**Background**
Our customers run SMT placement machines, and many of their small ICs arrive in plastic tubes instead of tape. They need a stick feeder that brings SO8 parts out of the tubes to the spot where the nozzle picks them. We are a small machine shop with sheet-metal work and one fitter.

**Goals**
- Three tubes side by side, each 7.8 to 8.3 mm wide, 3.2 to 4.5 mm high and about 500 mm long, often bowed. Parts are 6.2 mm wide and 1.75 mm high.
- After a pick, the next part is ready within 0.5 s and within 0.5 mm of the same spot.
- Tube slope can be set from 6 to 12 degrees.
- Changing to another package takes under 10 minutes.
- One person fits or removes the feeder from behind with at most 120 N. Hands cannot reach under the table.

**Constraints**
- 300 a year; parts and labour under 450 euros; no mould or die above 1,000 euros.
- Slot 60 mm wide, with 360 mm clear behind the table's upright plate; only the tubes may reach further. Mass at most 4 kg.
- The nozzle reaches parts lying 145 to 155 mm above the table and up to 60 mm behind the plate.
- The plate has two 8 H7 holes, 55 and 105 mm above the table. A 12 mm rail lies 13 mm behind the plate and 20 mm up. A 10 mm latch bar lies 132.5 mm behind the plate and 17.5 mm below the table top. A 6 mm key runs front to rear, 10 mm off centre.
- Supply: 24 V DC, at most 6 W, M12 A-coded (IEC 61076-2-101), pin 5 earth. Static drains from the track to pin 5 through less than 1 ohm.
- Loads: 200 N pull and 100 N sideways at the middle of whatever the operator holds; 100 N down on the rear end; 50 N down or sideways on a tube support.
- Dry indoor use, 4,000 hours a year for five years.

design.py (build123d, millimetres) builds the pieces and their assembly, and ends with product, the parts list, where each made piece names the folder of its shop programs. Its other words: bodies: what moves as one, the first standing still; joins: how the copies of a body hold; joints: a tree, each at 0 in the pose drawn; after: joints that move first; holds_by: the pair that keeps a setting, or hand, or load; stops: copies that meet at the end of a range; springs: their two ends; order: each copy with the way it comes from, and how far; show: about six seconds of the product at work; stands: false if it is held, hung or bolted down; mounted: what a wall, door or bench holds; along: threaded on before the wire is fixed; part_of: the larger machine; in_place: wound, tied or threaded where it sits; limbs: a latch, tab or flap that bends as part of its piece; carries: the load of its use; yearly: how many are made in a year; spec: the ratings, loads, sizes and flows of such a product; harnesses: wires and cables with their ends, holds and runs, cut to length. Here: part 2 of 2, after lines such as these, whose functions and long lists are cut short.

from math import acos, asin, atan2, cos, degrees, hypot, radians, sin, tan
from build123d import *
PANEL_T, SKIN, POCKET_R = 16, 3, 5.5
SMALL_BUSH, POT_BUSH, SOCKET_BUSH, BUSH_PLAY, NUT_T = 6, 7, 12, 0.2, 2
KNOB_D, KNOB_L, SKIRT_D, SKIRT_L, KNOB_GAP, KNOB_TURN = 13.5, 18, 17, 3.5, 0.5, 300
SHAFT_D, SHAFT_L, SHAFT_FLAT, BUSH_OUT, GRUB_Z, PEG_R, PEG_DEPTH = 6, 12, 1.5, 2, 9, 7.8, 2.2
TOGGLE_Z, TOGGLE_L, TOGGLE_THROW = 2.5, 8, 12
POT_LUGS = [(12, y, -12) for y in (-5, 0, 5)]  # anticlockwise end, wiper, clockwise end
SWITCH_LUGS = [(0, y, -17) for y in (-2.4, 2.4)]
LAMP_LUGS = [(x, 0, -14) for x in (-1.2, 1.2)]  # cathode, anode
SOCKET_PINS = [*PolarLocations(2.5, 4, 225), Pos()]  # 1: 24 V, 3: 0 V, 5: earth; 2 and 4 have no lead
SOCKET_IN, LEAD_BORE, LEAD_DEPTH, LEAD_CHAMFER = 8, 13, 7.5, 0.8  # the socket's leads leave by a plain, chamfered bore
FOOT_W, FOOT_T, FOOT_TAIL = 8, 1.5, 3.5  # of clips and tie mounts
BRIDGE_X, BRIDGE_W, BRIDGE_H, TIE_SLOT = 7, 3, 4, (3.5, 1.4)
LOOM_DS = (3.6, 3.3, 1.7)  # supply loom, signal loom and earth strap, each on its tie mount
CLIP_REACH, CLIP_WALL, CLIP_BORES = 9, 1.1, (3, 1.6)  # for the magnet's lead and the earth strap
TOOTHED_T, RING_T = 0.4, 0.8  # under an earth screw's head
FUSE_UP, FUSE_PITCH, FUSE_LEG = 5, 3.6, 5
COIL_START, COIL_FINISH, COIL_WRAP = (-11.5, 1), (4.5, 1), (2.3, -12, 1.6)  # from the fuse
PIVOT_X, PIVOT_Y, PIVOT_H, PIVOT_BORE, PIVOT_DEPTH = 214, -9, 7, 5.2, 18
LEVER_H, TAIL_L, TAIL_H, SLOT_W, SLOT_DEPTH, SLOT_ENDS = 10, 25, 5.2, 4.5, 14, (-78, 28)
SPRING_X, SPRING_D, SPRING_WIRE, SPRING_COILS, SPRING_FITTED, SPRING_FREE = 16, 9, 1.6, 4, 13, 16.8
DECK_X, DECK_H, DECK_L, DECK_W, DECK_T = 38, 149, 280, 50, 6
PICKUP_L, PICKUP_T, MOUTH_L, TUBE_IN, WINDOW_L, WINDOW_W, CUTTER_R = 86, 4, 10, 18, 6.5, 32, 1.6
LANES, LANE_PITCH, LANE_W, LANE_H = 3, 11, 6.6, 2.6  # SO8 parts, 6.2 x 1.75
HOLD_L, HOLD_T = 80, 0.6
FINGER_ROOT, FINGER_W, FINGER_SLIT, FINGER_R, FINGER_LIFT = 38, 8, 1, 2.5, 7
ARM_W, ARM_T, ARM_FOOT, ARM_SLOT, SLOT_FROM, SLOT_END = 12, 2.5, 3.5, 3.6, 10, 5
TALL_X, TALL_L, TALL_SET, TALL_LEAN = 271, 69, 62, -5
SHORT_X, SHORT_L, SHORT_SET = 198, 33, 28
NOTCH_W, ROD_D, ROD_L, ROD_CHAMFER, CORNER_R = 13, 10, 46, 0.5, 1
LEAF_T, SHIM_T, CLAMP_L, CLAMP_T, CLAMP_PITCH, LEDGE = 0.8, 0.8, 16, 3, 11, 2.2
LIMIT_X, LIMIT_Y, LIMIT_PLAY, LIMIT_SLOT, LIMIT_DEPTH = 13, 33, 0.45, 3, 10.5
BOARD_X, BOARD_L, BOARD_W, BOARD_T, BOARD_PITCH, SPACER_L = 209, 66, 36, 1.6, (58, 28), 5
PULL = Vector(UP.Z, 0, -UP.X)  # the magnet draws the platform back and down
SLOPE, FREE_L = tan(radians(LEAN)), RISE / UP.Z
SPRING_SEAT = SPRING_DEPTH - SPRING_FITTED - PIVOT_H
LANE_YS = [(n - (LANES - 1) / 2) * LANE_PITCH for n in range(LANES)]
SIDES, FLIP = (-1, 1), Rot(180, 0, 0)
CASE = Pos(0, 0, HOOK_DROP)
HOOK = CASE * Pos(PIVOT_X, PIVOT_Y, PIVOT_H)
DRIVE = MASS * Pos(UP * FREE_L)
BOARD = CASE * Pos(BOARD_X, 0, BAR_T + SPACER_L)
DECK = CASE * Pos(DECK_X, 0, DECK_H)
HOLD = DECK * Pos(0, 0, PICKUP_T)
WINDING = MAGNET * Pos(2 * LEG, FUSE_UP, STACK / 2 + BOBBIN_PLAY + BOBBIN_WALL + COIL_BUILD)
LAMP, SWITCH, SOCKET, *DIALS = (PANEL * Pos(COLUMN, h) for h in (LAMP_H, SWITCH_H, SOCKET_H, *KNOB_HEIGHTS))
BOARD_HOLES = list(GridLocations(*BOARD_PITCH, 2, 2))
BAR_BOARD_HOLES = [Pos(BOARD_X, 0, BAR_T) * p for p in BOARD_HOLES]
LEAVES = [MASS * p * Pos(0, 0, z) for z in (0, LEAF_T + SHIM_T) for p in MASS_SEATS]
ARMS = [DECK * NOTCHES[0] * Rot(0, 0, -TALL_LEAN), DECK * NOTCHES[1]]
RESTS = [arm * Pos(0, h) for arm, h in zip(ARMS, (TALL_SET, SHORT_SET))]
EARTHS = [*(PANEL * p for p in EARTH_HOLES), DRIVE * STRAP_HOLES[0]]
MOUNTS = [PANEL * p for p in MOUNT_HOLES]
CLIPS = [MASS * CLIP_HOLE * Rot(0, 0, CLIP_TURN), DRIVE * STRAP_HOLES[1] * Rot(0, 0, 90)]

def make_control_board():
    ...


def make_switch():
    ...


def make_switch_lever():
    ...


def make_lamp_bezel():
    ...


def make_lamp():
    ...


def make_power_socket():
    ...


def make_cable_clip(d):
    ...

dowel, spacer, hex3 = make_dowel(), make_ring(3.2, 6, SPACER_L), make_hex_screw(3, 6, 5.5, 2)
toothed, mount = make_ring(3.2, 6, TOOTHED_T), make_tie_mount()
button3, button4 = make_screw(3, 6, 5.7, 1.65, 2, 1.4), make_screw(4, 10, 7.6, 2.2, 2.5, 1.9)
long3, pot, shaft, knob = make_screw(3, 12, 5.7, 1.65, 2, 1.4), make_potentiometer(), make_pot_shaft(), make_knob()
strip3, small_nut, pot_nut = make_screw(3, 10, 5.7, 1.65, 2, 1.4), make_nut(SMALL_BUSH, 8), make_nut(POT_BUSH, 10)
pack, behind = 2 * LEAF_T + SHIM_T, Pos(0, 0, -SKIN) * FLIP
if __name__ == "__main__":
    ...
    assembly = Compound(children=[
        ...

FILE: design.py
        SWITCH * make_switch(),  # Switch-1
        SWITCH * Pos(0, 0, TOGGLE_Z) * Rot(TOGGLE_THROW, 0, 0) * make_switch_lever(),  # Switch lever-1
        SWITCH * small_nut,  # Bush nut-1
        LAMP * make_lamp_bezel(),  # Lamp bezel-1
        LAMP * make_lamp(),  # Lamp-1
        LAMP * behind * small_nut,  # Bush nut-2
        SOCKET * make_power_socket(),  # Power socket-1
        BOARD * make_control_board(),  # Control board-1
        *[CASE * p * spacer for p in BAR_BOARD_HOLES],  # Board spacer
        *[BOARD * p * Pos(0, 0, BOARD_T) * long3 for p in BOARD_HOLES],  # Board screw
        *[p * toothed for p in EARTHS],  # Earth washer
        *[p * Pos(0, 0, TOOTHED_T + RING_T) * button3 for p in EARTHS],  # Earth screw
        CLIPS[0] * make_cable_clip(CLIP_BORES[0]),  # Cable clip-1
        CLIPS[1] * make_cable_clip(CLIP_BORES[1]),  # Strap clip-1
        *[p * mount for p in MOUNTS],  # Tie mount
        *[p * Pos(0, 0, FOOT_T) * button3 for p in CLIPS + MOUNTS],  # Clip screw
    ])


def at(place, *point):
    return list((place * Pos(*point)).position)


def copies(name, *numbers):
    return [f"{name}-{n}" for n in numbers]


def put(way, travel, *steps):
    """Steps of the order that all come from one side."""
    return [{"put": [s] if isinstance(s, str) else s, "from": list(way), "travel": travel} for s in steps]


def made(material, finish, *names, **more):
    return {n: {"folder": n.lower().replace(" ", "_").replace("-", "_"), "material": material, "finish": finish, **more} for n in names}


def bought(what, finish, *names, **more):
    return {n: {"bought": what, "finish": finish, **more} for n in names}


def locked(what, finish, *names):
    """Screws that shake have a DIN 267-28 patch on their thread."""
    return bought(f"{what} with nylon patch thread lock", finish, *names)


def thread(male, d, pitch, start, end):
    return {"male": male, "d": d, "pitch": pitch, "from": [0, 0, start], "to": [0, 0, end]}


def pins(copy, by, place, tips, out):
    """A harness's end on a unit; tips are its terminals, by number."""
    middle = sum(map(Vector, tips.values()), Vector()) / len(tips)
    return {"on": copy, "by": by, "at": at(place, *middle), "out": out, "pins": {str(n): at(place, *tip) for n, tip in tips.items()}}


def soldered(copy, place, tips):
    """Each wire is hooked through its lug and soldered, and a shrink sleeve covers the joint."""
    return pins(copy, "solder", place, dict(enumerate(tips, 1)), FRONT)


def on_coil(copy, by, x, y):
    return {"on": copy, "by": by, "at": at(WINDING, x, y, 1), "out": DOWN}


def earthed(n, out):
    """A crimped ring terminal with insulation grip, between a toothed washer and the head of a screw of its own."""
    return {"on": f"Earth screw-{n}", "by": "ring M3", "at": at(EARTHS[n - 1], 0, 0, TOOTHED_T), "out": out,
            "row": list(Plane(EARTHS[n - 1]).z_dir), "after": f"Earth screw-{n}"}


def clipped(copy, n):
    eye = at(CLIPS[n - 1], CLIP_REACH, 0, CLIP_WALL + CLIP_BORES[n - 1] / 2)
    return {"by": copy, "at": eye, "along": list(Plane(CLIPS[n - 1]).y_dir), "after": f"Clip screw-{n}"}


def tied(n):
    middle = at(MOUNTS[n - 1], BRIDGE_X, 0, BRIDGE_H + LOOM_DS[n - 1] / 2)
    return {"tie": f"Tie mount-{n}", "at": middle, "along": list(Plane(MOUNTS[n - 1]).y_dir)}


def covered(cover, *via):
    return {"via": list(via), "cover": cover}


def wires(unit, first, size, amps, *cores):
    """From J1, beginning at way first, to a unit's lugs in turn; a core is a net and a colour."""
    return [[net, f"J1.{first + n}", f"{unit}.{n + 1}", f"{size} {colour}", amps] for n, (net, colour) in enumerate(map(str.split, cores))]


def spring_pack(n, way):
    return put(way, 20, f"Leaf spring-{n}", copies("Leaf shim", n, n + 2), f"Leaf spring-{n + 2}",
               copies("Clamp bar", n, n + 2), copies("Clamp screw", 2 * n - 1, 2 * n, 2 * n + 3, 2 * n + 4))


REAR, FRONT, FAR, NEAR, TOP, DOWN = [1, 0, 0], [-1, 0, 0], [0, 1, 0], [0, -1, 0], [0, 0, 1], [0, 0, -1]
STROKE = LIMIT_PLAY / PULL.X
HOOK_OPEN = degrees(asin((SLOT_DEPTH - PIVOT_H) / hypot(TAIL_L, TAIL_H)) - atan2(TAIL_H, TAIL_L))
SWING = degrees(acos(ARM_W / hypot(NOTCH_W, DECK_T)) - atan2(DECK_T, NOTCH_W))
END_PLAY = (ARM_SLOT - 3) / 2
SETTINGS = [("tall", 1, TALL_L, TALL_SET, TALL_LEAN), ("short", 2, SHORT_L, SHORT_SET, 0)]
POT, TOGGLE = "potentiometer 16 mm 50k linear 0.1 W, 6 mm flatted shaft", "miniature toggle switch on-off 30 V 3 A"
PILOT = "panel LED lamp green 2 V 10 mA in chrome bezel"

product = {
    "name": "SMT vibratory stick feeder",
    "yearly": 300,
    "pieces": {
        # the track isn't anodised, and joint faces and screw seats are masked: static drains through the strap to the socket
        **made("aluminium 6061-T6", "#2b2a33 anodised aluminium", "Bottom bar", "Front wall", "Rear panel", "Drive bar", "Rest rod"),
        **made("aluminium 6061-T6", "aluminium", "Platform", "Pickup plate"),
        **made("aluminium 5052-H32", "aluminium", "Near cover", "Far cover"),
        **made("aluminium 5052-H32", "#2b2a33 anodised aluminium", "Top cover"),
        **made("mild steel S235", "zinc steel", "Counter mass", "Armature", "Magnet bracket", "Clamp bar"),
        **made("steel DC01", "zinc steel", "Leaf shim"),
        **made("spring steel", "blackened steel", "Leaf spring", flexible=True),
        **made("spring steel", "steel", "Hook spring"),
        **made("steel C45", "blackened steel", "Hook"),
        **made("steel C45", "chrome", "Handle"),
        **made("stainless steel 304", "stainless steel", "Cross strip"),
        **made("stainless spring steel 301", "stainless steel", "Tall arm", "Short arm"),
        **made("stainless spring steel 301", "stainless steel", "Hold-down", flexible=True),
        **made("TPU", "black plastic", "Limit buffer"),
        **made("acetal POM-C", "white plastic", "Hook facing"),
        **made("electrical steel M400-50A", "steel", "Core"),
        **made("PA12", "white plastic", "Bobbin"),
        **made("copper winding", "copper", "Coil"),
        **made("FR4", "green plastic", "Control board"),
        **locked("ISO10642 M3x8", "stainless steel", "Cover screw"),
        **locked("ISO10642 M4x12", "stainless steel", "Panel screw", "Platform screw"),
        **locked("ISO4017 M3x6", "blackened steel", "Top screw"),  # a spanner reaches them under the platform
        **locked("ISO7380 M3x6", "zinc steel", "Earth screw", "Clip screw"),
        **locked("ISO7380 M3x10", "stainless steel", "Strip screw", "Handle screw"),
        **locked("ISO7380 M4x10", "zinc steel", "Bracket screw"),
        **locked("ISO4762 M3x25", "blackened steel", "Core screw"),
        **locked("ISO4762 M4x12", "blackened steel", "Clamp screw", "Armature screw"),
        **locked("ISO4762 M5x16", "blackened steel", "Frame screw"),
        **locked("ISO7380 M3x12", "stainless steel", "Arm screw", "Rod screw", "Board screw"),
        **bought("ISO4026 M3x4", "blackened steel", "Knob screw"),
        **bought("DIN137 M3", "stainless steel", "Spring washer", "Rod washer", "Core spring washer"),
        **bought("ISO7089 M3", "stainless steel", "Core washer"),
        **bought("ISO7089 M4", "zinc steel", "Bracket washer"),
        **bought("ISO2338 5x16", "steel", "Hook pin", "Limit pin"),
        **bought("locating pin DIN 6321 B 8 x 10, hardened and ground", "steel", "Locating pin", material="tool steel O1"),
        **bought("diamond locating pin DIN 6321 C 8 x 10, hardened and ground", "steel", "Diamond pin", material="tool steel O1"),
        **bought("plain spacer 6 x 3.2 x 5", "brass", "Core spacer", "Board spacer", material="brass"),
        **bought("thermal fuse 115 C 1 A, radial", "black plastic", "Thermal fuse", grams=0.2),
        **bought("toothed lock washer DIN 6798 A 3.2", "zinc steel", "Earth washer", material="spring steel"),
        **bought("nylon P-clip 3 mm", "white plastic", "Cable clip", material="PA6"),
        **bought("nylon P-clip 1.6 mm", "white plastic", "Strap clip", material="PA6"),
        **bought("nylon cable tie mount 12 x 8 for an M3 screw and a tie of 2.5", "white plastic", "Tie mount", material="PA6"),
        **bought(POT, "zinc steel", "Potentiometer", grams=7, threads=[thread(True, POT_BUSH, 0.75, -SKIN, BUSH_OUT)]),
        **bought(POT, "aluminium", "Pot shaft", grams=2),
        **bought("panel nut M7x0.75", "zinc steel", "Pot nut", material="steel", threads=[thread(False, POT_BUSH, 0.75, 0, NUT_T)]),
        **bought("fluted instrument knob 17 x 18 for 6 mm shaft", "black plastic", "Knob", material="bakelite", grams=4, threads=[
            {"male": False, "d": 3, "pitch": 0.5, "from": [0, -SHAFT_D / 2, GRUB_Z], "to": [0, -KNOB_D / 2, GRUB_Z]}]),
        **bought(TOGGLE, "chrome", "Switch", grams=4, threads=[thread(True, SMALL_BUSH, 0.75, -SKIN, 4)]),
        **bought(TOGGLE, "chrome", "Switch lever", grams=0.5),
        **bought(PILOT, "chrome", "Lamp bezel", grams=2, threads=[thread(True, SMALL_BUSH, 0.75, 0, -8)]),
        **bought(PILOT, "clear", "Lamp", grams=0.3),
        **bought("panel nut M6x0.75", "chrome", "Bush nut", material="brass", threads=[thread(False, SMALL_BUSH, 0.75, 0, NUT_T)]),
        **bought("screw-in panel socket M12 A-coded male 5-pin 60 V 4 A with potted AWG22 leads, thread lock", "blackened steel", "Power socket",
                 grams=12, threads=[thread(True, SOCKET_BUSH, 1, 12, -SOCKET_IN)]),  # a thread each side of the collar
    },
    "bodies": {
        "frame": ["Bottom bar-1"],
        "deck": ["Drive bar-1", "Platform-1", "Pickup plate-1", "Armature-1", "Limit pin-1", *copies("Armature screw", 1, 2),
                 *copies("Platform screw", 1, 2), "Hold-down-1", "Cross strip-1", *copies("Strip screw", 1, 2, 3, 4),
                 *copies("Arm screw", 1, 2), *copies("Spring washer", 1, 2), "Limit buffer-1",
                 "Earth washer-3", "Earth screw-3", "Strap clip-1", "Clip screw-2",
                 *copies("Leaf shim", 3, 4), *copies("Clamp bar", 3, 4), *copies("Clamp screw", 5, 6, 7, 8)],
        **{f"{name} arm": [f"{name.title()} arm-1"] for name, *_ in SETTINGS},
        **{f"{name} rest": [f"Rest rod-{n}", f"Rod washer-{n}", f"Rod screw-{n}"] for name, n, *_ in SETTINGS},
        **{f"{name} knob": [f"Knob-{n}", f"Pot shaft-{n}", f"Knob screw-{n}"] for n, name in ((1, "amplitude"), (2, "frequency"))},
        "toggle": ["Switch lever-1"],
        "hook": ["Hook-1", "Hook facing-1"],
    },
    "joins": [["Locating pin-1", "Front wall-1", "press"], ["Diamond pin-1", "Front wall-1", "press"],
              ["Hook pin-1", "Bottom bar-1", "press"], ["Limit pin-1", "Drive bar-1", "press"],
              ["Limit buffer-1", "Limit pin-1", "press"], ["Hook facing-1", "Hook-1", "press"],
              # the fuse is taped on, and varnish bonds the whole magnet
              ["Coil-1", "Bobbin-1", "glue"], ["Bobbin-1", "Core-1", "glue"], ["Thermal fuse-1", "Coil-1", "glue"]],
    "joints": [
        # the deck swings on the leaves as a parallelogram and has no slideway
        {"name": "feed", "type": "slide", "on": "frame", "moves": "deck", "at": at(DRIVE), "axis": list(PULL),
         "range": [-STROKE, STROKE]},
        {"name": "latch", "type": "hinge", "on": "frame", "moves": "hook", "at": at(HOOK), "axis": NEAR, "range": [0, HOOK_OPEN]},
        {"name": "power", "type": "hinge", "on": "frame", "moves": "toggle", "at": at(SWITCH, 0, 0, TOGGLE_Z), "axis": NEAR,
         "range": [0, 2 * TOGGLE_THROW], "holds_by": ["Switch-1", "Switch lever-1"]},
        *[{"name": name, "type": "hinge", "on": "frame", "moves": f"{name} knob", "at": at(DIALS[n - 1]), "axis": FRONT,
           "range": [-KNOB_TURN / 2, KNOB_TURN / 2], "holds_by": [f"Potentiometer-{n}", f"Pot shaft-{n}"]}
          for n, name in ((1, "amplitude"), (2, "frequency"))],
        *[{"name": f"{name} swing", "type": "hinge", "on": "deck", "moves": f"{name} arm", "at": at(ARMS[n - 1]), "axis": FAR,
           "range": [-SWING - lean, SWING - lean], "holds_by": [f"Spring washer-{n}", f"{name.title()} arm-1"]}
          for name, n, _, _, lean in SETTINGS],
        *[{"name": f"{name} height", "type": "slide", "on": f"{name} arm", "moves": f"{name} rest", "at": at(RESTS[n - 1]),
           "axis": [sin(radians(lean)), 0, cos(radians(lean))], "range": [SLOT_FROM - END_PLAY - h, length - SLOT_END + END_PLAY - h],
           "holds_by": [f"Rod washer-{n}", f"{name.title()} arm-1"]} for name, n, length, h, lean in SETTINGS],
    ],
    "stops": [
        *[{"joint": "feed", "at": s * STROKE, "between": ["Limit buffer-1", "Magnet bracket-1"]} for s in SIDES],
        *[{"joint": "latch", "at": end, "between": ["Hook-1", "Bottom bar-1"]} for end in (0, HOOK_OPEN)],
        *[{"joint": f"{name} swing", "at": s * SWING - lean, "between": [f"{name.title()} arm-1", "Platform-1"]}
          for name, _, _, _, lean in SETTINGS for s in SIDES],
        *[{"joint": f"{name} height", "at": end - h, "between": [f"Rod screw-{n}", f"{name.title()} arm-1"]}
          for name, n, length, h, _ in SETTINGS for end in (SLOT_FROM - END_PLAY, length - SLOT_END + END_PLAY)],
    ],
    "springs": [{"copy": "Hook spring-1", "from": ["hook", at(HOOK, SPRING_X, 0, SPRING_SEAT)],
                 "to": ["frame", at(HOOK, SPRING_X, 0, SPRING_SEAT + SPRING_FITTED)]},
                *[{"copy": f"Leaf spring-{n}", "from": ["frame", at(p, 0, 0, LEAF_T / 2)], "to": ["deck", at(p, FREE_L + CLAMP_L, 0, LEAF_T / 2)]}
                  for n, p in enumerate(LEAVES, 1)]],
    "limbs": [{"name": f"finger {n}", "of": "Hold-down-1", "at": at(HOLD, FINGER_ROOT, y, HOLD_T / 2), "axis": NEAR, "range": [0, FINGER_LIFT],
               "box": [[FINGER_ROOT, y - LANE_PITCH / 2, -PICKUP_T], [PICKUP_L, y + LANE_PITCH / 2, PICKUP_T]]}
              for n, y in enumerate(LANE_YS, 1)],
    "harnesses": [  # a run gives free lengths, and points along which the fitter leads the wires
        # wired on the bench; supply and signals are two looms, and the housing goes on once the socket is screwed in over its loose leads
        {"name": "Panel", "after": "Clip screw-5",
         "ends": {"J1": {"board": "Control board-1", "ref": "J1", "after": "Panel screw-2", "fitted_in_place": True},
                  "socket": pins("Power socket-1", "lead", SOCKET * Pos(0, 0, -SOCKET_IN), {n: SOCKET_PINS[n - 1].position for n in (1, 3, 5)}, FRONT),
                  "earth": earthed(1, DOWN), "switch": soldered("Switch-1", SWITCH, SWITCH_LUGS), "lamp": soldered("Lamp-1", LAMP, LAMP_LUGS),
                  "amplitude": soldered("Potentiometer-1", DIALS[0], POT_LUGS), "frequency": soldered("Potentiometer-2", DIALS[1], POT_LUGS)},
         "holds": {"supply tie": tied(1), "signal tie": tied(2)},
         "runs": [covered("ties", "J1", 80, [222, -9, 105], [230, -11, 121], "supply tie"),
                  ["supply tie", 43, [233, -7, 83], "switch"],
                  covered("sleeve", "supply tie", 62, [238.5, -12.5, 80], [239.5, -9, 63], "socket"),
                  ["socket", 35, [240, 3, 61], "earth"],
                  covered("ties", "J1", 53, [224, 6, 86], "signal tie"),
                  covered("sleeve", "signal tie", 50, [235, 5, 119], [233, 0, 107], "frequency"),
                  ["signal tie", 28, [235, 8, 123], "amplitude"],
                  covered("twisted", "signal tie", 50, [231, 2, 133], "lamp")],
         "wires": [["VIN", "J1.1", "socket.1", "AWG22 brown", 0.16], ["GND", "J1.2", "socket.3", "AWG22 blue", 0.16],
                   ["EARTH", "socket.5", "earth.1", "AWG22 green-yellow"],
                   *wires("switch", 3, "AWG24", 0.16, "FUSED red", "ON orange"),
                   *wires("lamp", 5, "AWG26", 0.005, "GND black", "LAMP white"),
                   *wires("frequency", 7, "AWG26", 0.001, "RAMP grey", "RAMP grey", "RATE violet"),
                   *wires("amplitude", 10, "AWG26", 0.001, "LOW green", "LEVEL yellow", "HIGH pink")]},
        # the fuse lies in series with the winding; its joints are sleeved, and all is taped down and varnished with the coil
        {"name": "Magnet", "after": "Thermal fuse-1",
         "ends": {"J2": {"board": "Control board-1", "ref": "J2", "after": "Frame screw-4"},
                  "fuse in": on_coil("Thermal fuse-1", "solder", FUSE_PITCH / 2, -FUSE_LEG),
                  "fuse out": on_coil("Thermal fuse-1", "solder", -FUSE_PITCH / 2, -FUSE_LEG),
                  "start": on_coil("Coil-1", "lead", *COIL_START), "finish": on_coil("Coil-1", "lead", *COIL_FINISH)},
         "holds": {"wrap": {"by": "tape", "on": "Coil-1", "at": at(WINDING, *COIL_WRAP), "along": DOWN}, "clip": clipped("Cable clip-1", 1)},
         "runs": [["fuse in", 6, "wrap"], ["fuse out", 24, "start"], ["finish", 13.3, "wrap"],
                  covered("sleeve", "wrap", 22, "clip", 34, [191, -15, 79], "J2")],
         "wires": [["+24V", "J2.1", "fuse in.1", "AWG24 silicone red", 0.11], ["START", "fuse out.1", "start.1", "AWG24 silicone red", 0.11],
                   ["COIL", "J2.2", "finish.1", "AWG24 silicone black", 0.11]]},
        # the only wire that moves: a slack bow between two holds takes the stroke, so that neither crimp flexes
        {"name": "Earth strap", "after": "Clip screw-5",
         "ends": {"panel": earthed(2, TOP), "deck": earthed(3, REAR)},
         "holds": {"tie": tied(3), "clip": clipped("Strap clip-1", 2)},
         "runs": [["deck", 9, "clip", 51, [223, -13, 149], "tie", 23, "panel"]],
         "wires": [["EARTH", "deck.1", "panel.1", "AWG22 silicone green-yellow"]]},
    ],
    "order": [
        {"put": ["Bottom bar-1"]},
        {"group": "catch", "steps": [{"put": ["Hook-1"]}, *put(NEAR, 10, "Hook facing-1")]},
        *put(DOWN, 30, "Hook spring-1", "@catch"), *put(NEAR, 25, "Hook pin-1"),
        *put(TOP, 20, copies("Board spacer", 1, 2, 3, 4), "Control board-1", copies("Board screw", 1, 2, 3, 4)),
        {"group": "magnet", "steps": [
            {"put": ["Bobbin-1"]}, {"put": ["Coil-1"], "in_place": "wound"}, *put(NEAR, 10, "Thermal fuse-1"), *put(REAR, 30, "Core-1"),
            *put(FAR, 20, copies("Core spacer", 1, 2), "Magnet bracket-1"),
            *put(NEAR, 35, copies("Core washer", 1, 2), copies("Core spring washer", 1, 2), copies("Core screw", 1, 2))]},
        {"group": "head", "steps": [
            {"put": ["Drive bar-1"]}, *put(FAR, 20, "Limit pin-1", "Limit buffer-1"), *put(DOWN, 20, "Armature-1"),
            *put(TOP, 45, copies("Armature screw", 1, 2))]},
        {"group": "drive", "steps": [
            {"put": ["Counter mass-1"]}, *put(TOP, 50, "@head"), *spring_pack(1, -PULL), *spring_pack(2, PULL),
            *put(FAR, 40, "@magnet", copies("Bracket washer", 1, 2), copies("Bracket screw", 1, 2)),
            *put(NEAR, 15, "Cable clip-1", "Clip screw-1")]},
        *put(TOP, 30, "@drive", "Front wall-1"), *put(DOWN, 30, copies("Frame screw", 1, 2, 3, 4)),
        *put(FRONT, 20, ["Locating pin-1", "Diamond pin-1"]),
        {"group": "controls", "steps": [
            {"put": ["Rear panel-1"]},
            *put(FRONT, 40, ["Potentiometer-1", "Pot shaft-1"], ["Potentiometer-2", "Pot shaft-2"], ["Switch-1", "Switch lever-1"]),
            *put(REAR, 25, ["Lamp bezel-1", "Lamp-1"], "Power socket-1", ["Bush nut-1", *copies("Pot nut", 1, 2)], copies("Knob", 1, 2)),
            *put(DOWN, 6, copies("Knob screw", 1, 2)), *put(REAR, 25, "Handle-1"),
            *put(FRONT, 30, "Bush nut-2", copies("Handle screw", 1, 2), copies("Tie mount", 1, 2, 3), copies("Clip screw", 3, 4, 5),
                 copies("Earth washer", 1, 2), copies("Earth screw", 1, 2))]},
        *put(REAR, 30, "@controls"), *put(DOWN, 20, copies("Panel screw", 1, 2)),
        *put(NEAR, 15, "Earth washer-3", "Earth screw-3", "Strap clip-1", "Clip screw-2"),
        *put(TOP, 30, "Top cover-1", copies("Top screw", 1, 2, 3, 4), "Platform-1", copies("Platform screw", 1, 2),
             "Pickup plate-1", "Hold-down-1", "Cross strip-1", copies("Strip screw", 1, 2, 3, 4)),
        *put(NEAR, 20, "Tall arm-1", "Spring washer-1", "Arm screw-1"), *put(FAR, 20, "Short arm-1", "Spring washer-2", "Arm screw-2"),
        *put(TOP, 20, copies("Rest rod", 1, 2)),
        *put(NEAR, 20, "Rod washer-1", "Rod screw-1", "Near cover-1", copies("Cover screw", 1, 2, 3, 4, 5)),
        *put(FAR, 20, "Rod washer-2", "Rod screw-2", "Far cover-1", copies("Cover screw", 6, 7, 8, 9, 10)),
    ],
    "show": [
        {"move": {"latch": 3}, "seconds": 0.3}, {"move": {"latch": 0}, "seconds": 0.2},
        {"move": {"tall height": -30, "short height": -12}, "seconds": 1},
        {"move": {f"finger {n + 1}": FINGER_LIFT / 2 for n in range(LANES)}, "seconds": 0.3},
        {"move": {"power": 2 * TOGGLE_THROW}, "seconds": 0.3}, {"light": True, "seconds": 0.3},
        {"move": {"frequency": 30, "amplitude": 70}, "seconds": 1},
        *[{"move": {"feed": 0.25 * s}, "seconds": 0.12} for _ in range(10) for s in (1, -1)],
        {"move": {"feed": 0}, "seconds": 0.2},
    ],
    "carries": [{"on": copies("Rest rod", 1, 2), "newtons": 5}],  # three tubes, bowed up from under the hold-down
    "stands": False, "mounted": ["Bottom bar-1", "Front wall-1"], "part_of": "SMT placement machine",
    "spec": {"volts": 24, "watts": 4, "size": [328, 55, 244], "grams": 3360,
             "mates": [["Power socket-1", "M12 male"], ["Front wall-1", "feeder table rail 12"], ["Hook-1", "feeder table bar 10"],
                       ["Bottom bar-1", "feeder table key 6"], ["Locating pin-1", "feeder table hole 8"], ["Diamond pin-1", "feeder table hole 8"]],
             "loads": [{"on": "Handle-1", "newtons": 200, "way": REAR}, {"on": "Handle-1", "newtons": 100, "way": FAR},
                       {"on": "Platform-1", "newtons": 100, "way": DOWN, "at": at(DECK, DECK_L - 10, 0, 0)}]},
}
